A car plant's automation team needs a pallet part feeder for its robot welding cells. A worker fills pallets with pressed brackets at one end. The robot empties them at the other, and the empty pallets must come back to the worker without anyone entering the cell. Enough parts must wait in line for the worker to leave for other work. The robot needs open space above the parts. It must find every seat of a pallet filled before that pallet is released to it.

Each bracket weighs up to 0.5 kg. Its body is 115 mm wide, and it hangs by two opposite ears, 28 and 14 mm wide and 130 mm over their tips. It lies loose. The pick end stands inside the cell's fence.

The plant's own fabrication workshop builds 40 a year. It has no moulds or press tools, and two fitters assemble each feeder with hand tools.

| Need | Target or limit |
|---|---|
| Parts waiting | at least 40 |
| Loaded pallet | 10 kg at most |
| Length × width × height | 3,500 × 1,250 × 1,650 mm |
| Lift over the loading edge | 1,200 mm at most |
| Empties handed back | 550 mm or higher |
| Speed of loaded pallets at any stop | 0.3 m/s at most |
| Part position at the pick | ±2 mm |
| Change of pallet | 15 s |
| Calling an empty | hands full, 100 N at most |
| Mass | 450 kg |
| Transport, floor | truck forks at 550 mm centres; M16 anchors |
| Supply | 24 V DC, 4 A; air at 6 bar; fieldbus; no mains |
| Cell stop or air loss | nothing raised sinks, nothing waiting moves on |
| Room | 10 to 40 °C |

**Design reasoning**

**Forty brackets in 3.5 metres**

Six brackets stand on a pallet in three pairs of nests, two to a pair. The plate is 220 x 776 mm. I add up about 3.3 kg for the plate, 2.7 for the nests, 0.8 for fittings and 3.0 for parts: 9.8 kg. Eight brackets would pass 10 kg and, with one more 192 mm nest pitch, make the machine about 1,290 wide. At 252 mm pitch, eight pallets take 2,016 mm and hold 48 parts. A ninth is at the robot.

The empties need a way back. Beside the full ones, two pallets alone take 1,552 mm, against 1,250 allowed. So the return track goes underneath.

A belt could drive the queue, but it would rub under waiting pallets: 80 kg at a friction of 0.2 is 157 N of constant drag. A slope pushes only as hard as it must. At 2° a full pallet pulls with 10 x 9.81 x sin 2° = 3.4 N, and rolling friction of 1% takes 1 N of that. At 1° only 0.7 N would be left.

Unbraked, a pallet would reach the robot far too fast for loose parts. Each pallet place therefore has a rubber wheel with a viscous hub, 20 N s/m, on a leaf spring. Without any friction the speed settles at 3.4 / 20 = 0.17 m/s. Between wheels the 220 mm plate runs free for 32 mm, which raises it to 0.23 m/s if the wheels grip. At 3° the same sum gives 0.31 m/s, over the limit. So the feed track falls 2° and the return track 1.5°. Nine wheels sit on the feed track, one at the pick place and five on the return.

The outer rails are 40 x 40 slotted profile with bought roller strips on their inner faces. Two 22 mm guide rollers under each pallet run between flat bars 23 mm apart. At the loading place these bars open into a funnel, and a rubber key stops a pallet that is set down the wrong way round from rolling.

**Letting one through**

Pallets wait with the rear buffers of one against the front lugs of the next, 25 mm of rubber between them, so a 32 mm stop pin can't rise between two of them. The rear pins rise inside the second pallet's own length instead, 4 mm ahead of its inner buffers. The front pins stand ahead of the leader and meet its front lugs. Each stop is a pair of pneumatic stopper cylinders on one valve, so that the pallet is held at both sides and doesn't slew. The queue leans on them with 8 x 3.4 = 27 N, little for such cylinders. Their 25 mm stroke matters more: drawn down, the pins clear the lugs by 4 mm. Springs raise them when air fails.

Six optical sensors under the last top beam check the leader's six seats before it goes.

**Getting the empty out from under the robot**

The pallet must drop from one track to the other. The nests stand 157 mm above the plate, and with a 290 mm stroke an empty passes about 20 mm under the clamps on the feed track's last cross tube.

A deck as wide as the track would land on the return rails, which run on under the pick place. I set the deck's rails 248 mm from the middle instead of 325, and it sinks between the return rollers with 12 mm at each side. The cost is a narrower stance: a sideways push of 98 N x 224 / 132 = 166 N at a seat tips a full pallet on the deck, and with one part left 72 N x 224 / 132 = 122 N does. A hook at the pick end keeps the pallet down while parts are pulled out.

The deck hinges near its rear edge. At the bottom, two shoes land on adjustable screws and reverse its slope, so the empty rolls away without a pusher. An ISO 15552 cylinder of 40 bore lifts with 0.6 x π/4 x 40² = 754 N. The lift's moving parts and a full pallet together weigh about 21 kg, or 206 N. A 32 bore would also lift it; the 40 leaves more for friction and throttling. Two 16 mm shafts in ball bushings guide the yoke, and a floating coupling keeps side load off the piston rod.

For the robot, the deck's guide gap is 22.5 mm, set by a ground stop 7 mm thick with a faced spacer of 7.75 at each side of it. Two rubber buffers stop the pallet, and a pawl rises 0.5 mm behind its tail.

At the worker's end a sprung plunger holds the empties. The worker's hands are full, so a pedal draws it down through a Bowden cable. The spring rate is 79,000 x 1.6⁴ / (8 x 18.4³ x 10) = 1.04 N/mm, which gives 48 N with the plunger down. Levers of 85 and 100 mm make that 41 N at the foot, before cable friction.

**Frame and workshop**

A fully welded frame would fix every height before the slopes are tried. Slotted posts and tube clamps let the fitters set gauge and slope on the spot. The base is welded steel channel, because it takes the forks, in openings of 240 x 80 mm, and the anchors. Each post hangs on one M16 bolt at 100 N m: 100 / (0.18 x 0.016) = 35 kN. A steel sleeve in the post, 0.5 mm shorter than the post is thick, takes most of that. The posts at the pick end stop at 954 mm to leave the robot its space.

At 40 a year nothing earns a mould. Beams and rails are 6063 profile sawn to length. Brackets, lugs and nests are laser cut and bent, with inside radii the brake can make. Milling is kept for the lift plate, yoke, cheeks and plunger housing. Cylinders, rollers, brake wheels, handles and sensors are bought.

Most leads run in open trunking with snap-on lids, so they go in with their plugs on. All leads end at a panel outside the pick end, behind a clear flap. The cell's safety relay cuts the valve supply and both channels of the exhaust valve; bus and sensors stay alive.

Assembly goes upward: base, posts, ties and beams, trunking, return track, feed track, lift and deck, stops, sensors and panel, leads, lids. Rails are dressed on the bench. Slot nuts can be rolled in later, so a rail accessory can be added without stripping the frame.

**Against the brief**

- Parts waiting: met, 48.
- Loaded pallet: 9.8 kg by addition, close to the limit; to be tested on the scale.
- Size: met, about 3,120 x 1,100 x 1,480 mm.
- Loading edge: met, 1,090 mm over the back bar's screws.
- Empties: met, plates at about 618 mm at the end pins.
- Speed at stops: 0.23 m/s by calculation; to be tested, at 10 °C and 40 °C too, since the hubs are viscous. At that speed a hub brakes with 20 x 0.23 = 4.6 N. The weakest leaf presses its wheel up with 4.9 N, so the rubber needs a friction of 4.6 / 4.9 = 0.94 on the plate to grip. That isn't shown yet; with less, the leaves must be stiffer.
- Part position: play adds up to about 0.8 mm across and 1.5 along, or 1.8 at an outer seat if the pallet lies askew. Buffer give and the scatter of bent nests come on top; to be tested. If they take more than the last 0.2 mm, the seats must be narrower.
- Change of pallet: about 11 s by calculation; to be tested.
- Calling an empty: 41 N plus cable friction; to be tested.
- Mass: estimated at 355 to 400 kg; to be tested by weighing.
- Forks and anchors: met, pockets at 550 mm centres and 22 mm holes for M16.
- Supply: met, with no mains on the machine. Inputs, valve logic, coils and exhaust valve draw 0.6 + 0.1 + 0.3 + 0.2 = 1.2 A of the 4 A, which leaves 2.8 A for the bus node itself.
- Stop or air loss: check valves hold the lift and springs hold the queue; to be tested. A pallet already released still rolls on to the pick stop.
- Room: to be tested at 10 and 40 °C, the brakes above all.

Three weak spots remain. The feed rails overhang their last tube by 400 mm, and I want their sag measured. A part left in the middle front seat sinks past the hook with only about 3 mm to spare; the tolerances there have to be added up before release, and the hook's tip shortened if they use that up. The lift and separator have no guard of their own and rely on the cell's fence. Before release, the fence line must be fixed on the worker's side of the separator, and the opening for the tracks guarded to ISO 13857, so that no arm can reach the stops or the lift. That need is missed so far. A full pallet stands 8 + 124 + 53 = 185 mm above the rollers, and the standard's distances for reaching through an opening end at 120 mm, so a plate with a hole in it isn't enough. The plant has to say where its fence runs; then the height and length of a tunnel over each track have to be worked out. The model still lacks both the fence line and the guard at the opening.

design.py (build123d, millimetres) builds the pieces and their assembly, and ends with product, the parts list, where each made piece names the folder of its shop programs. Its other words: bodies: what moves as one, the first standing still; joins: how the copies of a body hold; joints: a tree, each at 0 in the pose drawn; after: joints that move first; holds_by: the pair that keeps a setting, or hand, or load; lifts_off: kept on by its weight, or free to be pulled out; loose: taken away before the rest moves; stops: copies that meet at the end of a range; couples: gears, screws, belts and cables; followers: pushed along until they touch; springs: their two ends; cables: drawn only; order: each copy with the way it comes from, and how far; show: about six seconds of the product at work; yearly: how many are made in a year; spec: the ratings, loads, sizes and flows of such a product; turn: leaves its place by turning; drives: what moves each axis; tools: tool points with their payload. Part 1 of 4:

FILE: design.py
"""Pallet part feeder: two gravity tracks in a slotted aluminium frame, with separator, lowering lift and return stop."""
import math
from collections import defaultdict
from functools import cache

from build123d import *


# Slotted profile, 40 grid with 8 mm slots
GRID = 40
HALF = GRID / 2
SLOT_W, LIP, SLOT_DEPTH = 8.2, 4.5, 12.5
CORNER_R = 4
CORE_D, SKIN = 6.8, 1.8
SLOT_FLANK = [(SLOT_W / 2, HALF + 1), (SLOT_W / 2, HALF - LIP), (10, HALF - LIP), (10, 11.4), (6.2, HALF - SLOT_DEPTH)]
CAP_T, LEAD_IN = 4, 0.5
BARB = 0.4  # what the barbs of a plastic cap are wider than their hole
SLEEVE_D, SLEEVE_L, SLEEVE_DEPTH = 12, 34, 7.4  # automatic fasteners
CLEAR = {4: 4.5, 5: 5.5, 6: 6.6, 8: 9, 10: 11, 12: 13, 16: 17}

# Frame
POST_X = (40, 940, 1840, 2432)
WIDTH = 1040
SIDE_Y = WIDTH / 2
POST_Y = SIDE_Y - HALF
INNER_W = WIDTH - 2 * GRID
TOP_Z, RIM_Z, POST_FOOT_Z, POST_BOLT_Z = 1480, 954, 100, 123
POST_SLEEVE_D, POST_HOLE_D, POST_SQUEEZE = 22, 22.5, 0.5
POST_WASHER = (17, 40, 6)  # DIN 7349: it bears on both webs of the post
LOW_TIE_Z, GATE_TIE_Z, LOW_BEAM_Z, LIFT_BEAM_Z = 315, 1300, 378, 410
LONG_BAY = POST_X[1] - POST_X[0] - 2 * GRID
SHORT_BAY = POST_X[3] - POST_X[2] - 2 * GRID
FRONT_X = POST_X[3] + GRID
UPRIGHT_Y = 370
UPRIGHT_L = RIM_Z - 3 * GRID - LOW_BEAM_Z

# Welded base
CHANNEL_W, CHANNEL_H, CHANNEL_T = 120, 55, 5  # parallel flanges
FORK_W, FORK_H, FORK_T = 260, 90, 10
FORK_X = (1115, 1665)
FOOT_L, FOOT_W, FOOT_T = 280, 190, 20
FOOT_X, FOOT_Y, MIDDLE_FOOT_X = (-135, 2615), 455, 2032
ANCHOR_D, ANCHOR_AT, LEVEL_AT, SLIT = 22, 30, 82, 3
PAD_L = 220
TAB_H, TAB_T = 147, 10
BASE_LUG_L, BASE_LUG_W, BASE_LUG_T = 45, 75, 10
BASE_Z = FOOT_T + CHANNEL_H
BASE_L = POST_X[3] - POST_X[0] + CHANNEL_W

# Cross tubes and their clamps
TUBE_D = 40
TUBE_T, OVERHEAD_T = 3, 2
CLAMP_H, CLAMP_T, CLAMP_PITCH = 35, 9, 88
FEED_TUBES = ((0, 1), (1, 1), (2, -1))  # post, and the side of it that the tube is on
RETURN_TUBES = ((0, -1), (1, -1), (2, 1))
OVERHEAD_TUBES, OVERHEAD_Z = ((1, 1), (2, -1)), 1296
HOLD_DOWN_X, HOLD_DOWN_Y = (925, 1825), (-325, 50, 325)

# Tracks. Heights on a track count from the line through its tubes.
FEED_SLOPE, RETURN_SLOPE = 2, 1.5
PIVOT_X, PIVOT_Z, PIVOT_H = 2205, 857, -30
STROKE = 290
RAIL_Y, RAIL_H = 325, CLAMP_H + HALF
RAIL_TOP = CLAMP_H + GRID
ROLL_H, ROLLER_D, STRIP_W, STRIP_SPAN = 87, 18, 25, 220
FEED_X, RETURN_X, RETURN_MID_X = (-205, 2165), (-458, 2340), (-290, 2160)
FEED_STRIP_L, RETURN_STRIP_L, CLOSE_STRIP_L = 1365, 1838, 960
WIDE_PITCH, CLOSE_PITCH = 33, 19
GUIDE_T, GUIDE_H, GUIDE_GAP, GUIDE_SPAN = 4, 50, 23, 250
MID_Y = -(1.5 * GUIDE_GAP + GUIDE_T + HALF)
LOADING_GUIDE_X, RETURN_GUIDE_X, BAY_GUIDE_X = (-160, 140), (-280, 2160), (1910, FEED_X[1])
FEED_GUIDE_X = (LOADING_GUIDE_X[1], 1900)
FUNNEL_H, FUNNEL_OUT, FUNNEL_RISE = 76, 11, 9  # at the loading place the guide opens upward, and takes a pallet that is set down 11 aside
FLARE_L, FLARE_OUT, SPACER_D, SPACER_T = 30, 8, 16, 4
BOLT_END = 60

# Brakes: a wheel with a viscous hub on a leaf spring, one under each place of a pallet on the feed track
# A pallet presses the wheel down 3, which gives 6.6 N (4.9 to 8.3 over the track's tolerances); the leaf then bears 270 MPa.
BRAKE_D, BRAKE_W, BRAKE_HUB_D, BRAKE_HUB_L, BRAKE_SCREWS = 50, 12, 30, 15, 16
BRAKE_RISE, BRAKE_AHEAD = 3, 15  # free, the wheel stands so far above the rollers; it lies so far ahead of a waiting pallet's middle
RETURN_BRAKES = (-44, 464, 5)  # first, pitch, count: no waiting pallet stands with its edge against a wheel
LEAF_T, LEAF_R, LEAF_Y, LEAF_EAR_X, LEAF_ROOT_X = 0.8, 3.2, (20, 35), (25, 40), (60, 104)  # from the wheel's axis and the rail's middle
LEAF_SCREW_X, LEAF_PLATE_T, LEAF_BACK = (70, 94), 2, 12
BRAKE_Y, BRAKE_H = LEAF_Y[1] + LEAF_R, ROLL_H + BRAKE_RISE - BRAKE_D / 2 - RAIL_TOP

# Pallet
PALLET_L, PALLET_W, PALLET_T = 220, 776, 8
NOTCH_L, NOTCH_W = 90, 38
LANE_Y, HANDLE_PITCH, HANDLE_H, HANDLE_D = 372, 180, 42, 20
LUG_DROP, LUG_W, LUG_T = 32, 28, 6
LUG_SCREW, SINK_D = -20, 13.5  # a second screw under the handle's foot
BUFFER_D, BUFFER_L, BUFFER_STUD, BUFFER_DROP = 20, 25, 12, 22
PALLET_PITCH = 252
LUG_X = (PALLET_PITCH - BUFFER_L) / 2
QUEUE, LEADER_X = 8, 1779
NEST_Y, NEST_GAP, NEST_T, NEST_FOOT = (-192, 0, 192), 116, 4, 30
NEST_SCREW_X, NEST_SCREW_Y = (-45, 40), 20
LOCK_WASHER = (5.4, 9, 1.8)  # DIN 25201: a pair of wedge-locking washers under each nest screw, drawn as one ring
SEAT_X, SEAT_H = (-34, 38), 124
BEAM_SLOT_L, BEAM_SLOT_W, CODE_HOLE, CODE_HOLE_D = 160, 24, (73, 98), 18
GUIDE_ROLLER_X, GUIDE_ROLLER_D, GUIDE_ROLLER_W = 95, 22, 14
KEY_AT = (-90, -MID_Y)  # a rubber key under the plate: a pallet that is set down the wrong way round stands on the middle rail with it and can't roll
NEAR_NEST = [(-64, 0), (69, 0), (69, 100), (64, 106), (62, 145), (56, 145), (53, SEAT_H), (23, SEAT_H), (21, 144), (-17, 144),
             (-19, SEAT_H), (-49, SEAT_H), (-54, 132), (-55, 157), (-62, 157), (-64, 132)]
FAR_NEST = [(-70, 0), (56, 0), (56, 106), (48, 116), (46, 139), (41, 139), (39, SEAT_H), (23, SEAT_H), (18, 147), (4, 147), (2, 141), (-28, 141),
            (-33, SEAT_H), (-49, SEAT_H), (-50, 136), (-55, 136), (-56, 122), (-61, 122), (-64, 150), (-68, 150), (-70, 122)]  # each seat is 2 wider than its ear
NEAR_WINDOWS = [(-30, 64, 40, 88), (33, 64, 42, 88)]  # centre, width, height
FAR_WINDOWS = [(-37, 64, 42, 72), (21, 64, 42, 72)]

# Separator: each stop is a pair of cylinders on one valve, and takes the pallet at both sides
STOP_Y, STOP_PIN_D, STOP_TOP = 380, 32, 76
STOP_BORE, STOP_STROKE = 50, 25
STOP_FLANGE, STOP_BODY, STOP_DEPTH, STOP_HOLES = (100, 66, 15), 62, 78, (82, 44)
STOP_PLATE_T, STOP_GAP = 8, 4  # the rear pin rises 4 ahead of the second pallet's buffer; drawn down, the pins clear the lugs by 4
FRONT_STOP_X = LEADER_X + LUG_X + STOP_PIN_D / 2
REAR_STOP_X = LEADER_X - PALLET_PITCH - LUG_X + LUG_T + BUFFER_L + STOP_GAP + STOP_PIN_D / 2

# Lift: ISO 15552 cylinder, 40 bore
LIFT_X = 2310
CYL_W, CYL_BORE, CYL_DEAD, CYL_HOLES, CYL_SPIGOT, CYL_ROD, CYL_WH = 54, 40, 105, 38, 35, 16, 30
LIFT_PLATE_X, LIFT_PLATE_W, LIFT_PLATE_T = (-45, 120), 140, 15
LIFT_PLATE_Z = LIFT_BEAM_Z + GRID
ROD_Y, ROD_D, ROD_L, ROD_SEAT = 46, 16, 390, 8
ROD_SEAT_D = ROD_D + 0.1
BUSH_D, BUSH_L, BUSH_FLANGE, BUSH_FLANGE_T, BUSH_PCD = 28, 70, 37, 6, 38  # LMK16L
YOKE_L, YOKE_W, YOKE_T, YOKE_SCREWS = 70, 136, 25, 30
# Floating coupling: the piston rod's nut clamps a ring between two washers, and the yoke's greased web lies loose between them
ROD_WASHER = (13, 24, 2.5)  # ISO 7089
RING_D, RING_BORE, RING_L = 17, 12.2, 4
WEB_FLOAT, WEB_PLAY = 1, 0.5  # to each side, and along the rod; the carriage's weight keeps the web on the lower washer
WEB_HOLE, WEB_T = RING_D + 2 * WEB_FLOAT, RING_L - WEB_PLAY
NUT_POCKET = (28, YOKE_T - WEB_T - ROD_WASHER[2])
DOWEL_D, DOWEL_L, DOWEL_PITCH = 5, 20, 54  # two ISO 2338 pins set each cheek within 0.05 degrees
DOWEL_SLOT = (7, DOWEL_D + 0.04)  # the rear pin stands in a hole and the front one in a slot, which takes up the scatter of their distance
YOKE_Z = LIFT_PLATE_Z + CYL_WH + STROKE
CHEEK_T, TILT_FREE = 8, 4.5

# Deck
# Here the deck's own rails stand further in, so that it can sink between the return rails
DECK_X, DECK_L, DECK_Y, DECK_T = 2178, 243, 248, 10
DECK_MID_X = DECK_X + DECK_L / 2
DECK_UNDER = RAIL_TOP - 2 * GRID - DECK_T
DECK_SCREW_X = (-85, 75)
BLOCK_L, BLOCK_W, BLOCK_H, BLOCK_SCREWS, BLOCK_BORE = 52, 18, 30, 36, 12
PLAIN_BUSH_BORE, PLAIN_BUSH_TIGHT = 10.07, 0.08  # the bore is 10 E10 once the bush is pressed in, which closes it by the press
BLOCK_Y = YOKE_W / 2 + CHEEK_T + 1.1 + BLOCK_W / 2  # the blocks shift in their holes, to 0.1 between bush and cheek
DECK_STOP_PLATE, DECK_STOP_T, NOSE_GAP = 8, 7, 3  # the pick buffers give about 1, so the nose takes no hit
DECK_GAP = 22.5  # the guides locate the pallet at the pick place; the ground stop and two faced spacers set their gap
HALF_SPACER_L, DECK_MID_Y = (DECK_GAP - DECK_STOP_T) / 2, MID_Y + (GUIDE_GAP - DECK_GAP) / 2
SHOE_L, SHOE_H, SHOE_HOLE = 60, 42, 14

# Pick stop and hook
END_STOP_T, END_STOP_W, PICK_BUFFER_D, PICK_BUFFER_STUD = 4, 40, 30, 15
HOOK_T, HOOK_W = 6, 32
HOOK_LINE = [(HOOK_T, -38), (HOOK_T, 39), (-75, 31), (-96, 37)]  # a part that is left in its seat sinks past the tip

# Back-stop: a pawl beyond the far guide, which its tail raises behind the pallet at the pick place; the lift draws the pallet down out of it
PAWL_T, PAWL_L, PAWL_TAIL, PAWL_GAP, PAWL_BITE = 8, 100, 85, 0.5, 7
PAWL_PIN_D, PAWL_STOP_X, PAWL_PLAY = 10, -45, 4
PAWL_SWING = math.degrees(PAWL_PLAY / -PAWL_STOP_X)

# Return stop and end pins
PLUNGER_X, PLUNGER_D, PLUNGER_L, PLUNGER_STEM, PLUNGER_TAP = -252, 25, 107, (12, 28), 18
HOUSING_T, HOUSING_HALF, HOUSING_TOP, HOUSING_FLOOR, HOUSING_NECK, HOUSING_FOOT = 50, 35, 25, -90, -100, (-148, -160)
EAR_X, EAR_H, HANGER_T = 56, 8, 5
PLUNGER_Y = -(RAIL_Y + HALF + HANGER_T + HOUSING_T / 2)
SPRING_D, SPRING_WIRE, SPRING_FREE, SPRING_COILS = 20, 1.6, 80, 10
SPRING_L = STOP_TOP - PLUNGER_L - HOUSING_FLOOR
WIRE_END_L, ADJUSTER_L, ADJUSTER_OUT = 65, 22, 8
END_PIN_X, END_PIN_D, END_PIN_L, END_PIN_TAP = -470, 12, 50, 14
END_ARM_T, END_ARM_X = 8, -400

# Pedal, in its own plane
PEDAL_YAW, PEDAL_T, PEDAL_CHEEK_Y, PEDAL_POST_X = 44, 8, 20, -68
PEDAL_PIVOT, PEDAL_ARM, PEDAL_SWING, PEDAL_STOP_AT = (-8, 43), 85, 17, 34
LEVER_T, FORK_GAP, PEDAL_PIN_D = 10, 12, 10  # the lever swings in a fork
PEDAL_WIRE_Y = PEDAL_CHEEK_Y + PEDAL_T + FORK_GAP / 2
PINCH_X, WIRE_HOLE_D, WIRE_D, WIRE_TAIL = 7, 2.5, 1.5, 70
WIRE_CLAMP_D, WIRE_CLAMP_HOLE, WIRE_CLAMP_HEAD, WIRE_SQUEEZE = 8, 2, 4, 0.4  # the pinch screw flattens the wire on the floor of the clamp's bore
TREAD_L, TREAD_W, TREAD_T, TREAD_X, TREAD_H = 50, 70, 5, 100, 52

# Sensors
STEM_X, STEM_Y, STEM_PITCH, STEM_D, STEM_T, STEM_L, STEM_ROD_L = POST_X[2] + HALF, -261, 98, 12, 2.5, 80, 100
WIDE_WASHER = (6.4, 18, 1.6)  # ISO 7093
SOCKET_D, SOCKET_L, BALL_D, BALL_NECK = 18, 20, 14, 18  # ball joint: from the stem to the ball's centre, and on to the bracket
EYE, EYE_DROP, EYE_SCREWS, EYE_BRACKET_T = (50, 25, 80), 50, 50, 3
EYE_OFFSET, EYE_AHEAD = 15, 12
EYE_AIMS = ((36, 21), (16, 0))  # lean back and roll across, for a part in the rear seat and one in the front seat; two aims serve all six
GREEN, GREEN_SCREWS, PROX_D, PROX_L = (30, 42, 33), 26, 18, 70  # clamp DIN 3015, group 2
RIM_SENSOR_Y, RETURN_SENSOR_X, SENSOR_GAP = -326, 2245, 3
CLEAR_SENSOR_X = 2120
SENSOR_PLATE_T, SENSOR_REACH, SENSOR_DROP, SENSOR_SCREWS = 4, 38.5, 25, 24  # the rail stays 35 from a sensor's axis, and its plate 15 behind its face
CLIP, CLIP_Y = (22, 18, 2), (-330, -190, -105, -30, 95, 205)  # label clips on the top beam

# Ducts: open trunking with snap-on lids. The leads are laid in with their plugs on, and the lids go on last.
DUCT_T, DUCT_R, LEAD_PORT_D, LEAD_PORT_UP, SPARE_PORT_D = 2, 3, 16, 5, 25
LID_T, LID_LEG_T, LID_LEG_L, LID_PLAY, BEAD, BEAD_DEPTH = 2, 1, 11, 0.1, 0.6, 8
DUCT_SCREW_END, TONGUE_W, TONGUE_T = 22, 20, 2  # an end cap's tongue lies under the duct's own screw
DUCT_CAP_PLAY = 0.4  # a side: room for the extrusion's scatter and its powder coat
TOP_DUCT_Y, POST_DUCT_Z, RISER_TOP, FLOOR_DUCT_Z = (-390, 270), (950, 1360), 740, 296
FLOOR_DUCT_L, DUCT_BRACKET_T, DUCT_SCREW_Y = 940, 6, 385
FLOOR_LID_Y, SPARE_PORT_Y = (-396, 340), -225  # the lid leaves both ends open, for the harness to come in and go out
DROP_Y = -POST_Y + 3 * HALF

# Control panel
HOOD_W, HOOD_T, FLAP_T = 770, 3, 2
HOOD_LINE = [(HOOD_T, 523), (HOOD_T, 806), (155, 888), (155, 803)]
FLAP_LINE, FLAP_R = [(155, 835), (155, 615), (115, 540)], 300
HOOD_SCREW_Z, FLAP_SCREW_Y, FLAP_SCREW_Z = (555, 746), (-369, -123, 123, 369), 816
UNITS = {"Bus node": (-217, 715, 114, 130, 55), "Input module": (-85, 700, 150, 140, 60),  # y, z, width, height, depth
         "Valve terminal": (90, 675, 200, 150, 85), "Regulator": (-150, 590, 46, 70, 75),
         "Stop circuit box": (290, 755, 110, 72, 45)}
UNIT_LIP, SOCKET_PITCH = 9, (28, 26)
SPINDLE_D, KNOB_TIGHT = 20, 0.09  # the regulator's knob stays tight on its spindle at 40 C, where the acetal has gained 0.06 on it
LEAD_D, HOSE_D = 4.5, 6

X, Y, Z = Vector(1, 0, 0), Vector(0, 1, 0), Vector(0, 0, 1)
LOW = (Align.CENTER, Align.CENTER, Align.MIN)
HIGH = (Align.CENTER, Align.CENTER, Align.MAX)
CUT = Mode.SUBTRACT


def spot(origin, z=Z, x=None):
    """A place with its z (and x) axis along the given directions."""
    z = Vector(z)
    return Location(Plane(origin, x_dir=x or (Y if abs(z.X) > 0.9 else X), z_dir=z))


def point(place, x=0, y=0, z=0):
    return (place * Pos(x, y, z)).position


def heading(place, way):
    return point(place, *way) - place.position


def turned(x, z, degrees):
    c, s = math.cos(math.radians(degrees)), math.sin(math.radians(degrees))
    return x * c - z * s, x * s + z * c


def spread(length, most=GUIDE_SPAN):
    """Screw places along a bar, from its middle."""
    gaps = math.ceil((length - 2 * BOLT_END) / most)
    pitch = (length - 2 * BOLT_END) // gaps
    return [(k - gaps / 2) * pitch for k in range(gaps + 1)]


FEED = Pos(PIVOT_X, 0, PIVOT_Z) * Rot(0, FEED_SLOPE, 0) * Pos(-PIVOT_X, 0, -PIVOT_H)
RETURN = Pos(PIVOT_X, 0, PIVOT_Z - STROKE) * Rot(0, -RETURN_SLOPE, 0) * Pos(-PIVOT_X, 0, -PIVOT_H)
PICK_STOP = Vector(FRONT_X - GRID - END_STOP_T - BUFFER_L, 0, RIM_Z - HALF + PICK_BUFFER_D / 2 - 1)
PICK_X = point(FEED.inverse(), *PICK_STOP).X - LUG_X
PAWL_X = PICK_X - PALLET_L / 2 - PAWL_GAP - PAWL_L


# ---------------------------------------------------------------- sections

@cache
def profile_section(modules):
    """The 40 x 40 or 80 x 40 profile with 8 mm slots."""
    reach = (modules - 1) * HALF
    cores = sorted({-reach, reach})
    void = HALF - SKIN - 11.8
    with BuildSketch() as section:
        RectangleRounded(modules * GRID, GRID, CORNER_R)
        with Locations(*[Location((x, 0), a) for x in cores for a in (0, 180)], Location((reach, 0), -90), Location((-reach, 0), 90)):
            Polygon(*[(-u, v) for u, v in SLOT_FLANK], *SLOT_FLANK[::-1], align=None, mode=CUT)
        with Locations(*[(x, 0) for x in cores]):
            Circle(CORE_D / 2, mode=CUT)
        with GridLocations(modules * GRID - 2 * SKIN - void, GRID - 2 * SKIN - void, 2, 2):
            RectangleRounded(void, void, 2, mode=CUT)
        if modules == 2:
            flank = [(8.2, SKIN - HALF), (8.2, -10.6), (14, -5), (14, 5), (8.2, 10.6), (8.2, HALF - SKIN)]
            Polygon(*flank, *[(-u, -v) for u, v in flank], align=None, mode=CUT)
    return section.sketch


def bent_section(line, t, r):
    """Section of a bent strip in the XZ plane: the metal lies to the left of line, and bends with the inside radius r."""
    corners = [Vector(*p) for p in line]
    ways = [(b - a).normalized() for a, b in zip(corners, corners[1:])]
    lefts = [Z.cross(w) for w in (ways[0], *ways, ways[-1])]
    other = [p + (a + b) * (t / (1 + a.dot(b))) for p, a, b in zip(corners, lefts, lefts[1:])]
    with BuildSketch(Plane.XZ) as section:
        Polygon(*corners, *other[::-1], align=None)
        for k in range(1, len(corners) - 1):
            inside, outside = (other[k], corners[k]) if ways[k - 1].cross(ways[k]).Z > 0 else (corners[k], other[k])
            fillet(section.vertices().sort_by_distance(inside)[0], r)
            fillet(section.vertices().sort_by_distance(outside)[0], r + t)
    return section.sketch


def rims(piece, d):
    """The edges of the holes of diameter d."""
    return piece.edges().filter_by(GeomType.CIRCLE).filter_by(lambda e: abs(2 * e.radius - d) < 0.01)


def profile(modules, length, holes=(), d=None):
    with BuildPart() as bar:
        extrude(profile_section(modules), length)
        if holes:
            with Locations(*[spot((0, 0, z), Y) for z in holes]):
                Hole(d / 2)
    return bar.part


def channel(w, h, wall, length):
    with BuildPart() as bar:
        with BuildSketch():
            Rectangle(w, h, align=(Align.CENTER, Align.MIN))
            with Locations((0, wall)):
                Rectangle(w - 2 * wall, h, align=(Align.CENTER, Align.MIN), mode=CUT)
        extrude(amount=length)
    return bar.part


def tube(d, wall, length):
    with BuildPart() as bar:
        with BuildSketch():
            Circle(d / 2)
            Circle(d / 2 - wall, mode=CUT)
        extrude(amount=length)
    return bar.part


# ---------------------------------------------------------------- base

def make_base_channel():
    return channel(CHANNEL_W, CHANNEL_H, CHANNEL_T, BASE_L)


def make_cross_channel():
    return channel(CHANNEL_W, CHANNEL_H, CHANNEL_T, WIDTH - 2 * CHANNEL_W)


def make_fork_pocket():
    return channel(FORK_W, FORK_H, FORK_T, CHANNEL_W)


def make_foot_plate():
    with BuildPart() as plate:
        with BuildSketch():
            with Locations((FOOT_L / 2, 0)):
                RectangleRounded(FOOT_L, FOOT_W, 3)
            with Locations((ANCHOR_AT, 0)):
                Circle(ANCHOR_D / 2, mode=CUT)
            Rectangle(2 * ANCHOR_AT, SLIT, mode=CUT)
        extrude(amount=FOOT_T)
        with Locations((LEVEL_AT, 0, FOOT_T)):
            Hole(20 / 2)  # M20 levelling screw
    return plate.part


def make_centre_pad():
    with BuildPart() as plate:
        with BuildSketch():
            RectangleRounded(PAD_L, FOOT_W, 3)
        extrude(amount=FOOT_T)
    return plate.part


def make_post_tab():
    with BuildPart() as tab:
        with BuildSketch():
            Rectangle(2 * GRID, TAB_H, align=(Align.CENTER, Align.MIN))
            with Locations((0, POST_BOLT_Z - FOOT_T)):
                Circle(CLEAR[16] / 2, mode=CUT)
                Rectangle(GRID, SLIT, align=(Align.MIN, Align.CENTER), mode=CUT)
        extrude(amount=TAB_T)
    return tab.part


def make_base_lug():
    with BuildPart() as lug:
        with BuildSketch():
            Rectangle(BASE_LUG_L, BASE_LUG_W)
            fillet(vertices().group_by(Axis.X)[-1], 3)
        extrude(amount=BASE_LUG_T)
        with Locations((0, 0, BASE_LUG_T)):
            Hole(10 / 2)  # M10
    return lug.part


# ---------------------------------------------------------------- frame

def make_tall_post():
    return profile(2, TOP_Z - GRID - POST_FOOT_Z, [POST_BOLT_Z - POST_FOOT_Z], POST_HOLE_D)


def make_short_post():
    return profile(2, RIM_Z - POST_FOOT_Z, [POST_BOLT_Z - POST_FOOT_Z], POST_HOLE_D)


def make_post_sleeve():
    """It is shorter than the post is thick: the base bolt (100 N m, 35 kN) grips the post first, with about 8 kN, and the sleeve takes the rest."""
    return tube(POST_SLEEVE_D, (POST_SLEEVE_D - CLEAR[16]) / 2, GRID - POST_SQUEEZE)


def make_top_beam():
    return profile(2, WIDTH)


def make_end_beam():
    return profile(2, INNER_W)


def make_side_rim():
    return profile(2, SHORT_BAY)


def make_long_tie():
    return profile(1, LONG_BAY)


def make_short_tie():
    return profile(1, SHORT_BAY)


def make_cross_tie():
    return profile(1, INNER_W)


def make_upright():
    return profile(1, UPRIGHT_L)


# ---------------------------------------------------------------- tracks

def make_track_tube():
    return tube(TUBE_D, TUBE_T, WIDTH)


def make_overhead_tube():
    return tube(TUBE_D, OVERHEAD_T, WIDTH)


def make_feed_rail():
    return profile(1, FEED_X[1] - FEED_X[0])


def make_return_rail():
    return profile(1, RETURN_X[1] - RETURN_X[0])


def make_return_guide_rail():
    return profile(1, RETURN_MID_X[1] - RETURN_MID_X[0])


def make_hold_down_bar():
    return profile(1, HOLD_DOWN_X[1] - HOLD_DOWN_X[0])


BACK_BAR_HOLES = (HALF, 2 * RAIL_Y + HALF)


def make_back_bar():
    return profile(1, 2 * RAIL_Y + GRID, BACK_BAR_HOLES, SLOT_W)


def guide_bar(length):
    """A flat bar along X with a lead-in at its -X end."""
    with BuildPart() as bar:
        with BuildSketch(Plane.XZ):
            Polygon((GUIDE_T - length / 2, 0), (length / 2, 0), (length / 2, GUIDE_T), (-length / 2, GUIDE_T), align=None)
        extrude(amount=GUIDE_H / 2, both=True)
        with Locations(*[(x, 0, 0) for x in spread(length)]):
            Hole(CLEAR[6] / 2)
    return bar.part


def make_feed_guide():
    return guide_bar(FEED_GUIDE_X[1] - FEED_GUIDE_X[0])


def make_return_guide():
    return guide_bar(RETURN_GUIDE_X[1] - RETURN_GUIDE_X[0])


def make_deck_guide():
    """Both guide rollers of the pallet at the pick place stand in its parallel part."""
    return guide_bar(DECK_L)


def make_entry_guide():
    length = BAY_GUIDE_X[1] - BAY_GUIDE_X[0]
    with BuildPart() as bar:
        extrude(bent_section([(-length / 2 + 3, FLARE_OUT), (-length / 2 + FLARE_L, 0), (length / 2, 0)], GUIDE_T, 6), GUIDE_H / 2, both=True)
        with Locations(*[(x, 0, 0) for x in spread(length)]):
            Hole(CLEAR[6] / 2)
        with Locations(*[(PAWL_X + x - sum(BAY_GUIDE_X) / 2, 0, 0) for x in (0, PAWL_STOP_X)]):
            Hole(CLEAR[8] / 2)  # the far one carries the pawl
    return bar.part


def make_loading_guide():
    """Lies along Y with its guiding face at x = 0; its top is folded outward."""
    length, knee = LOADING_GUIDE_X[1] - LOADING_GUIDE_X[0], FUNNEL_H - RAIL_H
    with BuildPart() as bar:
        extrude(bent_section([(FUNNEL_OUT, knee + FUNNEL_RISE), (0, knee), (0, -GUIDE_H / 2)], GUIDE_T, 5), length / 2, both=True)
        with Locations(*[spot((GUIDE_T, y, 0), X) for y in spread(length)]):
            Hole(CLEAR[6] / 2, GUIDE_T)
    return bar.part


def leaf_root():
    with BuildSketch() as root:
        with Locations((sum(LEAF_ROOT_X) / 2, (LEAF_Y[1] - LEAF_BACK) / 2)):
            Rectangle(LEAF_ROOT_X[1] - LEAF_ROOT_X[0], LEAF_Y[1] + LEAF_BACK)
        with Locations(*[(x, 0) for x in LEAF_SCREW_X]):
            Circle(CLEAR[6] / 2, mode=CUT)
    return root.sketch


def make_leaf_plate():
    """Two of them clamp a brake leaf's root on the middle rail."""
    with BuildPart() as plate:
        extrude(leaf_root(), LEAF_PLATE_T)
    return plate.part


def make_brake_leaf():
    """Flat as it lies free, so that the wheel's height hangs on no bend; a pallet presses its tip down. z = 0 is its underside, and its ear carries the hub."""
    (tip, heel), axle, reach = LEAF_EAR_X, BRAKE_H - LEAF_PLATE_T, BRAKE_SCREWS / 2 + 6
    with BuildPart() as leaf:
        with BuildSketch():
            add(leaf_root())
            with Locations((tip, LEAF_Y[0])):
                Rectangle(LEAF_ROOT_X[0] - tip, LEAF_Y[1] - LEAF_Y[0], align=Align.MIN)
            fillet(vertices().sort_by_distance((LEAF_ROOT_X[0], LEAF_Y[0]))[0], 2)
        extrude(amount=LEAF_T)
        with BuildSketch(Plane.YZ.offset(tip)):
            with Locations((LEAF_Y[1], -LEAF_R)):
                Circle(LEAF_R + LEAF_T)
                Circle(LEAF_R, mode=CUT)
                Rectangle(2 * LEAF_R, 2 * LEAF_R, align=Align.MIN, mode=Mode.INTERSECT)
        extrude(amount=heel - tip)
        with BuildSketch(Plane.XZ.offset(-BRAKE_Y)):
            Polygon((heel, -LEAF_R), (tip, -LEAF_R), (tip, axle + 6), (-reach, axle + 6), (-reach, axle - 6), (reach, axle - 6), (heel, axle + 3), align=None)
            with Locations(*[(s * BRAKE_SCREWS / 2, axle) for s in (-1, 1)]):
                Circle(CLEAR[4] / 2, mode=CUT)
        extrude(amount=-LEAF_T)
    return leaf.part


def make_pawl():
    """Drawn flat about its pivot: x along the track, y up. Its tail hangs on a pin in a wide hole, and its arm arches over the guide's bolt."""
    plate = ROLL_H - RAIL_H
    with BuildPart() as pawl:
        with BuildSketch():
            Polygon((-PAWL_TAIL, -22), (4, -22), (18, -8), (18, 9), (42, 9), (PAWL_L - 8, 20), (PAWL_L, plate + 1), (PAWL_L - 2.5, plate + PAWL_BITE),
                    (PAWL_L - 8, plate + PAWL_BITE), (45, 21), (-PAWL_TAIL, 21), align=None)
            fillet(vertices().filter_by(lambda v: v.X < 60), 5)
        extrude(amount=PAWL_T)
        Hole(BLOCK_BORE / 2)  # H7
        with Locations((PAWL_STOP_X, -PAWL_PLAY / 2)):
            Hole((PAWL_PIN_D + PAWL_PLAY) / 2)
    return pawl.part


def make_guide_spacer():
    return tube(SPACER_D, SPACER_T, GUIDE_GAP)


def make_stopper_plate():
    """Hangs under the rail and carries a stopper cylinder by its flange."""
    inward = STOP_Y - RAIL_Y
    with BuildPart() as plate:
        with BuildSketch():
            with Locations((0, (inward + HALF - STOP_FLANGE[1] / 2) / 2)):
                RectangleRounded(CLAMP_PITCH + 28, inward + HALF + STOP_FLANGE[1] / 2, 4)
            with Locations((0, -10)):
                RectangleRounded(STOP_BODY + 2, STOP_BODY + 22, 4, mode=CUT)
            with Locations((-CLAMP_PITCH / 2, inward), (CLAMP_PITCH / 2, inward)):
                Circle(CLEAR[8] / 2, mode=CUT)
        extrude(amount=-STOP_PLATE_T)
        with GridLocations(*STOP_HOLES, 2, 2):
            Hole(6 / 2)  # M6
    return plate.part


def make_end_stop():
    """Its buffer's stud passes through it into a slot nut of the rim."""
    with BuildPart() as stop:
        extrude(bent_section([(-HALF, -HALF - 18), (-HALF, 0), (HALF - 2, 0)], END_STOP_T, END_STOP_T), END_STOP_W / 2, both=True)
        Hole(CLEAR[8] / 2)
        with Locations(spot((-HALF, 0, -HALF), X)):
            Hole(CLEAR[8] / 2)
    return stop.part


def make_hook():
    with BuildPart() as hook:
        extrude(bent_section(HOOK_LINE, HOOK_T, 8), HOOK_W / 2, both=True)
        with Locations(spot((HOOK_T, 0, -HALF), X)):
            Hole(CLEAR[8] / 2, HOOK_T)
    return hook.part


def make_end_arm():
    out = LANE_Y - RAIL_Y
    pin = END_PIN_X - END_ARM_X
    with BuildPart() as arm:
        with BuildSketch():
            Polygon((pin - 13, -14), (CLAMP_PITCH / 2 + 14, -14), (CLAMP_PITCH / 2 + 14, 14), (pin + 13, 14), (pin + 13, out + 13), (pin - 13, out + 13), align=None)
            fillet(vertices(), 5)
            with GridLocations(CLAMP_PITCH, 0, 2, 1):
                Circle(CLEAR[8] / 2, mode=CUT)
        extrude(amount=END_ARM_T / 2, both=True)
        with Locations((pin, out)):
            Hole(CLEAR[6] / 2)
    return arm.part


def make_end_pin():
    with BuildPart() as pin:
        Cylinder(END_PIN_D / 2, END_PIN_L, align=LOW)
        chamfer(edges().filter_by(GeomType.CIRCLE), LEAD_IN)
        with Locations(spot((0, 0, 0), -Z)):
            Hole(6 / 2, END_PIN_TAP)  # M6
    return pin.part


# ---------------------------------------------------------------- pallet

NEST_SCREWS = [(x, y + s * (NEST_GAP / 2 + NEST_T - NEST_SCREW_Y)) for y in NEST_Y for s in (-1, 1) for x in NEST_SCREW_X]


def make_pallet_plate():
    with BuildPart() as plate:
        with BuildSketch():
            Rectangle(PALLET_L, PALLET_W)
            with GridLocations(0, PALLET_W, 1, 2):
                Rectangle(NOTCH_L, 2 * NOTCH_W, mode=CUT)
            fillet(vertices(), 4)
            with Locations(*[(0, y) for y in NEST_Y]):
                SlotOverall(BEAM_SLOT_L, BEAM_SLOT_W, mode=CUT)
            with Locations(*[(CODE_HOLE[0], s * CODE_HOLE[1]) for s in (-1, 1)]):
                Circle(CODE_HOLE_D / 2, mode=CUT)
            with GridLocations(HANDLE_PITCH, 2 * LANE_Y, 2, 2):
                Circle(CLEAR[6] / 2, mode=CUT)
        extrude(amount=PALLET_T)
        with Locations((0, 0, PALLET_T)):
            with GridLocations(HANDLE_PITCH + 2 * LUG_SCREW, 2 * LANE_Y, 2, 2):
                CounterSinkHole(CLEAR[6] / 2, SINK_D / 2, counter_sink_angle=90)
        with Locations(*NEST_SCREWS):
            Hole(5 / 2)  # M5
        with GridLocations(2 * GUIDE_ROLLER_X, 0, 2, 1):
            Hole(8 / 2)  # M8
        with Locations(KEY_AT):
            Hole(6 / 2)  # M6
    return plate.part


def nest(outline, windows, side):
    """An upright with its outer face at y = 0 and its foot folded toward side."""
    left, right, knee = outline[0][0], outline[1][0], 2 * NEST_T
    with BuildPart() as upright:
        with BuildSketch(Plane.XZ):
            Polygon((left, knee), (right, knee), *outline[2:], align=None)
            with Locations(*[w[:2] for w in windows]):
                RectangleRounded(*windows[0][2:], 8, mode=CUT)
        extrude(amount=-side * NEST_T)
        with BuildSketch(Plane.YZ.offset(left)):
            with Locations((side * knee, knee)):
                Circle(knee)
                Circle(NEST_T, mode=CUT)
            Rectangle(2 * knee, 2 * knee, mode=Mode.INTERSECT)
            with Locations((side * (knee + NEST_FOOT) / 2, NEST_T / 2)):
                Rectangle(NEST_FOOT - knee, NEST_T)
        extrude(amount=right - left)
        with Locations(*[(x, side * NEST_SCREW_Y, NEST_T) for x in NEST_SCREW_X]):
            Hole(CLEAR[5] / 2, NEST_T)
    return upright.part


def make_near_nest():
    return nest(NEAR_NEST, NEAR_WINDOWS, 1)


def make_far_nest():
    return nest(FAR_NEST, FAR_WINDOWS, -1)


def lug(buffered):
    """Hangs under a pallet's corner, on the handle's screw and a countersunk one."""
    face = LUG_X - HANDLE_PITCH / 2
    with BuildPart() as angle:
        extrude(bent_section([(face, -LUG_DROP), (face, 0), (LUG_SCREW - 10, 0)], LUG_T, LUG_T), LUG_W / 2, both=True)
        with Locations((0, 0), (LUG_SCREW, 0)):
            Hole(6 / 2, LUG_T)  # M6
        if buffered:
            with Locations(spot((face, 0, -BUFFER_DROP), X)):
                Hole(CLEAR[6] / 2, LUG_T)
    return angle.part


def make_stop_lug():
    return lug(False)


def make_buffer_lug():
    return lug(True)


# ---------------------------------------------------------------- lift and deck

BUSH_SCREWS = [(u * BUSH_PCD / math.sqrt(8), v * BUSH_PCD / math.sqrt(8)) for u in (-1, 1) for v in (-1, 1)]
LIFT_BOLT_X = POST_X[3] - HALF - LIFT_X


def make_lift_plate():
    with BuildPart() as plate:
        with BuildSketch():
            with Locations((sum(LIFT_PLATE_X) / 2, 0)):
                RectangleRounded(LIFT_PLATE_X[1] - LIFT_PLATE_X[0], LIFT_PLATE_W, 5)
        extrude(amount=LIFT_PLATE_T)
        Hole((CYL_SPIGOT + 0.5) / 2)
        with GridLocations(CYL_HOLES, CYL_HOLES, 2, 2):
            Hole(CLEAR[6] / 2)
        with GridLocations(0, 2 * ROD_Y, 1, 2):
            Hole(BUSH_D / 2)  # H7
            with Locations(*BUSH_SCREWS):
                Hole(4 / 2)  # M4
        chamfer(rims(plate.part, BUSH_D).group_by(Axis.Z)[-1], LEAD_IN)
        with Locations(*[(LIFT_BOLT_X, s * CLAMP_PITCH / 2) for s in (-1, 1)]):
            Hole(CLEAR[8] / 2)
    return plate.part


def make_yoke():
    with BuildPart() as yoke:
        Box(YOKE_L, YOKE_W, YOKE_T, align=LOW)
        with Locations((0, 0, YOKE_T)):
            CounterBoreHole(WEB_HOLE / 2, NUT_POCKET[0] / 2, NUT_POCKET[1])
        with Locations(spot((0, 0, 0), -Z)):
            Hole(NUT_POCKET[0] / 2, ROD_WASHER[2])
        with Locations(*[spot((0, s * ROD_Y, 0), -Z) for s in (-1, 1)]):
            CounterBoreHole(CLEAR[8] / 2, ROD_SEAT_D / 2, ROD_SEAT)
        with Locations(*[spot((u * YOKE_SCREWS / 2, s * YOKE_W / 2, YOKE_T / 2), s * Y) for u in (-1, 1) for s in (-1, 1)]):
            Hole(6 / 2, 18)  # M6
        with Locations(*[spot((u * DOWEL_PITCH / 2, s * YOKE_W / 2, YOKE_T / 2), s * Y) for u in (-1, 1) for s in (-1, 1)]):
            Hole(DOWEL_D / 2, DOWEL_L - CHEEK_T + 3)  # H7
        chamfer(rims(yoke.part, ROD_SEAT_D).group_by(Axis.Z)[0], LEAD_IN)
    return yoke.part


def make_coupling_ring():
    return tube(RING_D, (RING_D - RING_BORE) / 2, RING_L)


def make_cheek():
    """Drawn about the tilt pivot. The deck lies on its front pad; its tail limits the tilt."""
    under, x, z = DECK_UNDER - PIVOT_H, LIFT_X - PIVOT_X, YOKE_Z - PIVOT_Z
    pad = [turned(u, under, -FEED_SLOPE) for u in (185, 160)]
    tail = turned(-22, under, TILT_FREE - FEED_SLOPE)
    with BuildPart() as cheek:
        with BuildSketch():
            Polygon((x - YOKE_L / 2, z), (x + YOKE_L / 2, z), (pad[0][0], -15), *pad, (140, -15), (x, -35), (20, 10), (-10, 12), tail, (-24, -12), align=None)
            with Locations(*[(x + s * YOKE_SCREWS / 2, z + YOKE_T / 2) for s in (-1, 1)]):
                Circle(CLEAR[6] / 2, mode=CUT)
        extrude(amount=CHEEK_T / 2, both=True)
        Hole(8 / 2)  # M8
        with Locations((x - DOWEL_PITCH / 2, z + YOKE_T / 2)):
            Hole(DOWEL_D / 2)  # H7
        with BuildSketch():
            with Locations((x + DOWEL_PITCH / 2, z + YOKE_T / 2)):
                SlotOverall(*DOWEL_SLOT)
        extrude(amount=CHEEK_T / 2, both=True, mode=CUT)
    return cheek.part


DECK_BEAMS = (-DECK_Y, DECK_MID_Y, DECK_Y)
BLOCK_HOLES = [(PIVOT_X - DECK_MID_X + u * BLOCK_SCREWS / 2, s * BLOCK_Y) for u in (-1, 1) for s in (-1, 1)]


def make_deck_plate():
    with BuildPart() as plate:
        with BuildSketch():
            RectangleRounded(DECK_L, 2 * DECK_Y + GRID, 5)
            with GridLocations(0, 2 * 165, 1, 2):
                RectangleRounded(130, 90, 15, mode=CUT)
            with Locations((0, 12)):
                RectangleRounded(130, 70, 15, mode=CUT)
            with Locations(*[(x, y) for x in DECK_SCREW_X for y in DECK_BEAMS]):
                Circle(CLEAR[8] / 2, mode=CUT)
        extrude(amount=DECK_T)
        with Locations(*BLOCK_HOLES):
            Hole(6 / 2)  # M6
    return plate.part


def make_deck_beam():
    return profile(2, DECK_L)


def make_deck_stop(t=DECK_STOP_T):
    """Lies between the deck's guides; its nose holds the pallet by its guide roller on the way down."""
    nose, top = PICK_X - DECK_MID_X + GUIDE_ROLLER_X + GUIDE_ROLLER_D / 2 + NOSE_GAP, GUIDE_H / 2
    tail = spread(DECK_L)[0] - 14
    with BuildPart() as stop:
        with BuildSketch():
            Polygon((tail, -14), (nose + 18, -14), (nose + 18, top), (nose, top), (nose, 10), (tail, 10), align=None)
            fillet(vertices().filter_by(lambda v: v.Y < 0 or v.X < 0), 4)
        extrude(amount=t / 2, both=True)
        with Locations(*[(x, 0) for x in spread(DECK_L)]):
            Hole(CLEAR[6] / 2)
    return stop.part


def make_half_spacer():
    return tube(SPACER_D, SPACER_T, HALF_SPACER_L)


def make_pivot_block():
    with BuildPart() as block:
        Box(BLOCK_L, BLOCK_H, BLOCK_W)
        Hole(BLOCK_BORE / 2)  # H7
        chamfer(rims(block.part, BLOCK_BORE).sort_by(Axis.Z)[-1], LEAD_IN)
        with Locations(*[spot((s * BLOCK_SCREWS / 2, 0, 0), Y) for s in (-1, 1)]):
            Hole(CLEAR[6] / 2)
    return block.part


def make_shoe():
    with BuildPart() as shoe:
        with Locations((SHOE_L / 2 - SHOE_HOLE, 0, 0)):
            Box(SHOE_L, GRID, SHOE_H, align=HIGH)
        Hole(CLEAR[8] / 2)
    return shoe.part


# ---------------------------------------------------------------- return stop and pedal

def make_stop_housing():
    """Drawn flat: x along the track, y up."""
    h, top = HOUSING_HALF, HOUSING_TOP
    with BuildPart() as housing:
        with BuildSketch():
            Polygon((-h, HOUSING_FOOT[1]), (h, HOUSING_FOOT[1]), (h, HOUSING_FOOT[0]), (12 - h, HOUSING_FOOT[0]), (12 - h, HOUSING_NECK), (h, HOUSING_NECK),
                    (h, -25), (EAR_X + 12, -5), (EAR_X + 12, top), (-EAR_X - 12, top), (-EAR_X - 12, -5), (-h, -25), align=None)
            fillet(vertices().filter_by(lambda v: abs(v.X) > EAR_X or v.X == 12 - h or v.Y == -25), 9)
            fillet(vertices().sort_by_distance((-h, HOUSING_FOOT[1]))[0], 20)
            with Locations((-EAR_X, EAR_H), (EAR_X, EAR_H)):
                Circle(CLEAR[8] / 2, mode=CUT)
        extrude(amount=HOUSING_T / 2, both=True)
        with Locations(spot((0, top, 0), Y)):
            CounterBoreHole(CLEAR[6] / 2, PLUNGER_D / 2, top - HOUSING_FLOOR, top - HOUSING_NECK)
        chamfer(rims(housing.part, PLUNGER_D).sort_by(Axis.Y)[-1], LEAD_IN)
        with Locations(spot((0, HOUSING_FOOT[1], 0), -Y)):
            Hole(6 / 2, HOUSING_FOOT[0] - HOUSING_FOOT[1])  # M6 for the cable adjuster
    return housing.part


def make_stop_hanger():
    with BuildPart() as hanger:
        with BuildSketch():
            with Locations((0, (RAIL_TOP - 4 - 5) / 2)):
                RectangleRounded(2 * EAR_X + 26, RAIL_TOP - 4 + 5, 5)
            with Locations(*[p for s in (-1, 1) for p in ((s * CLAMP_PITCH / 2, RAIL_H), (s * EAR_X, EAR_H))]):
                Circle(CLEAR[8] / 2, mode=CUT)
        extrude(amount=HANGER_T)
    return hanger.part


PLUNGER_R = (PLUNGER_D - 0.1) / 2
PLUNGER_LINE = [(PLUNGER_STEM[0] / 2 - 0.5, -PLUNGER_L - PLUNGER_STEM[1]), (PLUNGER_STEM[0] / 2, 0.5 - PLUNGER_L - PLUNGER_STEM[1]), (PLUNGER_STEM[0] / 2, -PLUNGER_L),
                (PLUNGER_R - 1, -PLUNGER_L), (PLUNGER_R, 1 - PLUNGER_L), (PLUNGER_R, -3), (PLUNGER_R - 3, 0)]


def make_plunger():
    with BuildPart() as plunger:
        with BuildSketch(Plane.XZ):
            Polygon((0, PLUNGER_LINE[0][1]), *PLUNGER_LINE, (0, 0), align=None)
        revolve(axis=Axis.Z)
        with Locations(spot((0, 0, PLUNGER_LINE[0][1]), -Z)):
            Hole(6 / 2, PLUNGER_TAP)  # M6
    return plunger.part


def make_stop_spring():
    return tube(SPRING_D, SPRING_WIRE, SPRING_L)

def make_pedal_base():
    with BuildPart() as plate:
        with BuildSketch():
            Polygon((-80, -25), (10, -25), (44, 0), (44, 56), (10, 85), (-95, 85), (-105, 0), align=None)
            fillet(vertices(), 8)
            with Locations((0, 0), (-82, -2)):
                Circle(CLEAR[10] / 2, mode=CUT)
        extrude(amount=PEDAL_T)
    return plate.part


LEVER_EDGE = 25  # the tread arm's lower edge rises at this angle, 12 below the pivot
PEDAL_STOP = Vector(*PEDAL_PIVOT) + Vector(*turned(PEDAL_STOP_AT, -12 - PEDAL_PIN_D / 2, LEVER_EDGE - PEDAL_SWING))


def make_pedal_cheek():
    x, z = PEDAL_PIVOT
    with BuildPart() as cheek:
        with BuildSketch():
            Polygon((PEDAL_POST_X, PEDAL_T), (x + 48, PEDAL_T), (x + 48, z - 4), (x + 8, z + 20), (PEDAL_POST_X + 22, z + 20), (PEDAL_POST_X, z + 42), align=None)
        extrude(amount=-PEDAL_T)
        with Locations(PEDAL_PIVOT, PEDAL_STOP):
            Hole(PEDAL_PIN_D / 2)  # H7
    return cheek.part


def make_pedal_post():
    with BuildPart() as post:
        with BuildSketch():
            with Locations((PEDAL_WIRE_Y, PEDAL_T)):
                Rectangle(FORK_GAP + 2 * PEDAL_T, PEDAL_PIVOT[1] + PEDAL_ARM + 12 - PEDAL_T, align=(Align.CENTER, Align.MIN))
            fillet(vertices().group_by(Axis.Y)[-1], 8)
        extrude(amount=-PEDAL_T)
        with Locations((PEDAL_WIRE_Y, PEDAL_PIVOT[1] + PEDAL_ARM)):
            Hole(6 / 2)  # M6 for the cable adjuster
    return post.part


def make_pedal_lever():
    """A bell crank, drawn about its pivot. Its tail rests on the base."""
    floor = PEDAL_T - PEDAL_PIVOT[1]
    with BuildPart() as lever:
        with BuildSketch():
            Polygon((-38, floor), (-26, floor), turned(0, -12, LEVER_EDGE), turned(125, -12, LEVER_EDGE), (TREAD_X + 18, TREAD_H), (TREAD_X - 18, TREAD_H),
                    (22, 24), (12, 26), (16, PEDAL_ARM + 9), (-2, PEDAL_ARM + 9), (-14, 6), align=None)
            fillet(vertices().group_by(Axis.Y)[-1], 8)
        extrude(amount=LEVER_T / 2, both=True)
        Hole(PEDAL_PIN_D / 2)  # H7
        with Locations((PINCH_X, PEDAL_ARM)):
            Hole(WIRE_CLAMP_D / 2)
        with Locations(spot((PINCH_X, PEDAL_ARM, 0), X)):
            Hole(WIRE_HOLE_D / 2)
    return lever.part


def make_tread():
    with BuildPart() as tread:
        with BuildSketch():
            RectangleRounded(TREAD_L, TREAD_W, 6)
        extrude(amount=TREAD_T)
    return tread.part


# ---------------------------------------------------------------- sensor mounts, ducts and panel

def make_sensor_stem():
    """A threaded rod draws the ball joint against it, and it against the top beam."""
    return tube(STEM_D, STEM_T, STEM_L)


EYE_HOLES = [(EYE_AHEAD, s * EYE_SCREWS / 2) for s in (-1, 1)]


def make_sensor_bracket():
    """Its short leg lies under the ball joint; x points across the machine."""
    with BuildPart() as bracket:
        extrude(bent_section([(12, 0), (-EYE_OFFSET, 0), (-EYE_OFFSET, -EYE_DROP - 38)], EYE_BRACKET_T, EYE_BRACKET_T), 22, both=True)
        Hole(CLEAR[6] / 2)
        with Locations(*[spot((-EYE_OFFSET, -u, v - EYE_DROP), X) for u, v in EYE_HOLES]):
            Hole(CLEAR[4] / 2)
    return bracket.part


def make_sensor_plate():
    """An angle that is screwed under a rail, and holds a sensor's clamp clear of it."""
    with BuildPart() as plate:
        extrude(bent_section([(SENSOR_REACH, -SENSOR_DROP - 10), (SENSOR_REACH, 0), (-12, 0)], SENSOR_PLATE_T, SENSOR_PLATE_T), GREEN[1] / 2 + 3, both=True)
        with GridLocations(0, SENSOR_SCREWS, 1, 2):
            Hole(CLEAR[6] / 2, SENSOR_PLATE_T)
        with Locations(*[spot((SENSOR_REACH, s * GREEN_SCREWS / 2, -SENSOR_DROP), X) for s in (-1, 1)]):
            Hole(6 / 2, SENSOR_PLATE_T)  # M6
    return plate.part


def both_sides(half):
    return [*half, *[(-u, v) for u, v in half[::-1]]]


def duct_section(w, h):
    """A trunking that is open toward +Y and measures w by h with its lid; a bead inside each wall holds the lid."""
    wall, top = w / 2 - DUCT_T, h / 2 - LID_T
    catch = top - BEAD_DEPTH
    with BuildSketch() as section:
        with Locations((0, -LID_T / 2)):
            Rectangle(w, h - LID_T)
        fillet(vertices().group_by(Axis.Y)[0], DUCT_R)
        Polygon(*both_sides([(wall, DUCT_T - h / 2), (wall, catch), (wall - BEAD, catch), (wall - BEAD, catch + 1), (wall, catch + 2.5), (wall, top)]), align=None, mode=CUT)
        fillet(vertices().group_by(Axis.Y)[2], DUCT_R - DUCT_T)
    return section.sketch


def lid_section(w):
    """It lies on the walls at y = 0, and its barbed legs snap under the beads."""
    leg = w / 2 - DUCT_T - BEAD - LID_PLAY
    with BuildSketch() as section:
        Polygon(*both_sides([(leg - LID_LEG_T, 0), (leg - LID_LEG_T, -LID_LEG_L), (leg - 0.2, -LID_LEG_L), (leg + BEAD, -BEAD_DEPTH - 0.6), (leg + BEAD, -BEAD_DEPTH),
                             (leg, -BEAD_DEPTH), (leg, 0), (w / 2, 0), (w / 2, LID_T)]), align=None)
    return section.sketch


def duct(w, h, length, screws, ports=()):
    """A trunking along Z, screwed through its floor; ports are the heights of the leads' holes in its +X wall."""
    with BuildPart() as box:
        extrude(duct_section(w, h), length)
        with Locations(*[spot((0, -h / 2, z), -Y) for z in screws]):
            Hole(CLEAR[6] / 2, DUCT_T + 1)
        if ports:
            with Locations(*[spot((w / 2, -LEAD_PORT_UP, z), X) for z in ports]):
                Hole(LEAD_PORT_D / 2, DUCT_T + 1)
    return box.part


def lid(w, length, ports=()):
    with BuildPart() as cover:
        extrude(lid_section(w), length)
        if ports:
            with Locations(*[spot((0, LID_T, z), Y) for z in ports]):
                Hole(SPARE_PORT_D / 2, LID_T)
    return cover.part


def duct_screws(length):
    return DUCT_SCREW_END, length - DUCT_SCREW_END


STEMS = [STEM_Y + k * STEM_PITCH for k in range(6)]
LEAD_HOLES = [y - 48 for y in STEMS]
TOP_DUCT_L, POST_DUCT_L, RISER_L = TOP_DUCT_Y[1] - TOP_DUCT_Y[0], POST_DUCT_Z[1] - POST_DUCT_Z[0], RISER_TOP - FLOOR_DUCT_Z - 2 * GRID - 2


def make_top_duct():
    return duct(GRID, GRID, TOP_DUCT_L, duct_screws(TOP_DUCT_L), [y - TOP_DUCT_Y[0] for y in LEAD_HOLES])


def make_post_duct():
    return duct(GRID, GRID, POST_DUCT_L, duct_screws(POST_DUCT_L))


def make_riser_duct():
    return duct(GRID, 2 * GRID, RISER_L, duct_screws(RISER_L))


def make_floor_duct():
    return duct(2 * GRID, 2 * GRID, FLOOR_DUCT_L, [FLOOR_DUCT_L / 2 + s * DUCT_SCREW_Y for s in (-1, 1)])


def make_top_lid():
    return lid(GRID, TOP_DUCT_L)


def make_post_lid():
    return lid(GRID, POST_DUCT_L)


def make_riser_lid():
    return lid(GRID, RISER_L)


def make_floor_lid():
    return lid(2 * GRID, FLOOR_LID_Y[1] - FLOOR_LID_Y[0], [SPARE_PORT_Y - FLOOR_LID_Y[0]])


def make_duct_bracket():
    reach = POST_Y - HALF - DUCT_SCREW_Y
    with BuildPart() as bracket:
        extrude(bent_section([(reach + 15, 0), (0, 0), (0, -50)], DUCT_BRACKET_T, DUCT_BRACKET_T), GRID - 4, both=True)
        with Locations((reach, 0)):
            Hole(CLEAR[6] / 2)
        with Locations(*[spot((0, s * HALF, -32), X) for s in (-1, 1)]):
            Hole(CLEAR[6] / 2)
    return bracket.part


def unit_screws(name):
    y, z, w, h, _ = UNITS[name]
    return [(y + s * (w / 2 - 9), z + (s if w > 50 else 1) * (h / 2 - 8)) for s in (-1, 1)]


def make_hood():
    with BuildPart() as hood:
        extrude(bent_section(HOOD_LINE, HOOD_T, 4), HOOD_W / 2, both=True)
        with Locations(*[spot((HOOD_T, s * UPRIGHT_Y, z), X) for s in (-1, 1) for z in HOOD_SCREW_Z]):
            Hole(CLEAR[6] / 2, HOOD_T)
        with Locations(*[spot((HOOD_T, y, z), X) for name in UNITS for y, z in unit_screws(name)]):
            Hole(CLEAR[5] / 2, HOOD_T)
        with Locations(*[spot((HOOD_LINE[-1][0] + HOOD_T, y, FLAP_SCREW_Z), X) for y in FLAP_SCREW_Y]):
            Hole(CLEAR[6] / 2, HOOD_T)
    return hood.part


def make_flap():
    with BuildPart() as flap:
        extrude(bent_section(FLAP_LINE[::-1], FLAP_T, FLAP_R), HOOD_W / 2, both=True)
        with Locations(*[spot((FLAP_LINE[0][0], y, FLAP_SCREW_Z), X) for y in FLAP_SCREW_Y]):
            Hole(CLEAR[6] / 2, FLAP_T)
    return flap.part


# ---------------------------------------------------------------- bought pieces

PITCH = {4: 0.7, 5: 0.8, 6: 1, 8: 1.25, 10: 1.5, 12: 1.75, 16: 2, 20: 2.5}
KEY = {4: 3, 5: 4, 6: 5, 8: 6, 10: 8, 16: 14}
HEADS = {"ISO4762": {4: (7, 4), 5: (8.5, 5), 6: (10, 6), 8: (13, 8), 10: (16, 10), 16: (24, 16)},
         "ISO7380": {4: (7.6, 2.2), 5: (9.5, 2.75), 6: (10.5, 3.3), 8: (14, 4.4)},
         "ISO4017": {6: (10, 4), 8: (13, 5.3), 20: (30, 12.5)},
         "ISO10642": {6: (13.4, 3.7)}}
NUTS = {"ISO4032 M8": (8, 13, 6.8), "ISO4032 M16": (16, 24, 14.8), "ISO4032 M20": (20, 30, 18),
        "ISO4035 M6": (6, 10, 3), "ISO4035 M8": (8, 13, 4),
        "ISO10511 M5": (5, 8, 6.2), "ISO10511 M6": (6, 10, 7), "ISO10511 M8": (8, 13, 9.2), "ISO10511 M12x1.25": (12, 18, 14.4)}
WASHERS = {"ISO7089 M6": (6.4, 12, 1.6), "ISO7089 M8": (8.4, 16, 1.6), "ISO7089 M10": (10.5, 20, 2), "ISO7089 M12": ROD_WASHER}


def screw_size(spec):
    d, length = spec.split(" M")[1].split("x")
    return int(d), int(length)


def make_screw(spec):
    kind, (d, length) = spec.split()[0], screw_size(spec)
    across, high = HEADS[kind][d]
    with BuildPart() as screw:
        Cylinder(d / 2, length, align=HIGH)
        if kind == "ISO4017":
            with BuildSketch():
                RegularPolygon(across / 2, 6, major_radius=False)
            extrude(amount=high)
        else:
            if kind == "ISO4762":
                Cylinder(across / 2, high, align=LOW)
            elif kind == "ISO10642":
                Cone(d / 2, across / 2, high, align=HIGH)
            else:
                with BuildSketch(Plane.XZ):
                    with BuildLine():
                        Polyline((0.35 * d, high), (0, high), (0, 0), (across / 2, 0), (across / 2, 0.15 * high))
                        RadiusArc((across / 2, 0.15 * high), (0.35 * d, high), -0.9 * d)
                    make_face()
                revolve(axis=Axis.Z)
            with BuildSketch(Plane.XY.offset(0 if kind == "ISO10642" else high)):
                RegularPolygon((KEY[d] if kind == "ISO4762" else 0.58 * d) / 2, 6, major_radius=False)
            extrude(amount=-0.55 * high, mode=CUT)
    return screw.part


def make_nut(spec):
    d, across, high = NUTS[spec]
    with BuildPart() as nut:
        with BuildSketch():
            RegularPolygon(across / 2, 6, major_radius=False)
            Circle(d / 2, mode=CUT)
        extrude(amount=high)
    return nut.part


def make_washer(spec):
    bore, outside, t = WASHERS[spec]
    return tube(outside, (outside - bore) / 2, t)


def make_wide_washer(bore, outside, t):
    return tube(outside, (outside - bore) / 2, t)


def make_dowel():
    with BuildPart() as pin:
        Cylinder(DOWEL_D / 2, DOWEL_L, align=LOW)
        chamfer(edges().filter_by(GeomType.CIRCLE), LEAD_IN)
    return pin.part


def make_threaded_rod(length):
    with BuildPart() as rod:
        Cylinder(6 / 2, length, align=HIGH)
    return rod.part


def make_shoulder_screw(length):
    """ISO 7379: a 10 mm shoulder from z = 0 upward, M8 below."""
    with BuildPart() as screw:
        Cylinder(8 / 2, 13, align=HIGH)
        Cylinder(9.96 / 2, length, align=LOW)
        with Locations((0, 0, length)):
            Cylinder(16 / 2, 7, align=LOW)
        with BuildSketch(Plane.XY.offset(length + 7)):
            RegularPolygon(5 / 2, 6, major_radius=False)
        extrude(amount=-4, mode=CUT)
    return screw.part


NUT_TOP, NUT_H, NUT_BALL_D = 2.6, 8, 4
NUT_FLANK = [(3.95, -NUT_TOP), (3.95, -LIP), (6.9, -LIP), (6.9, -7), (4.8, -NUT_TOP - NUT_H)]
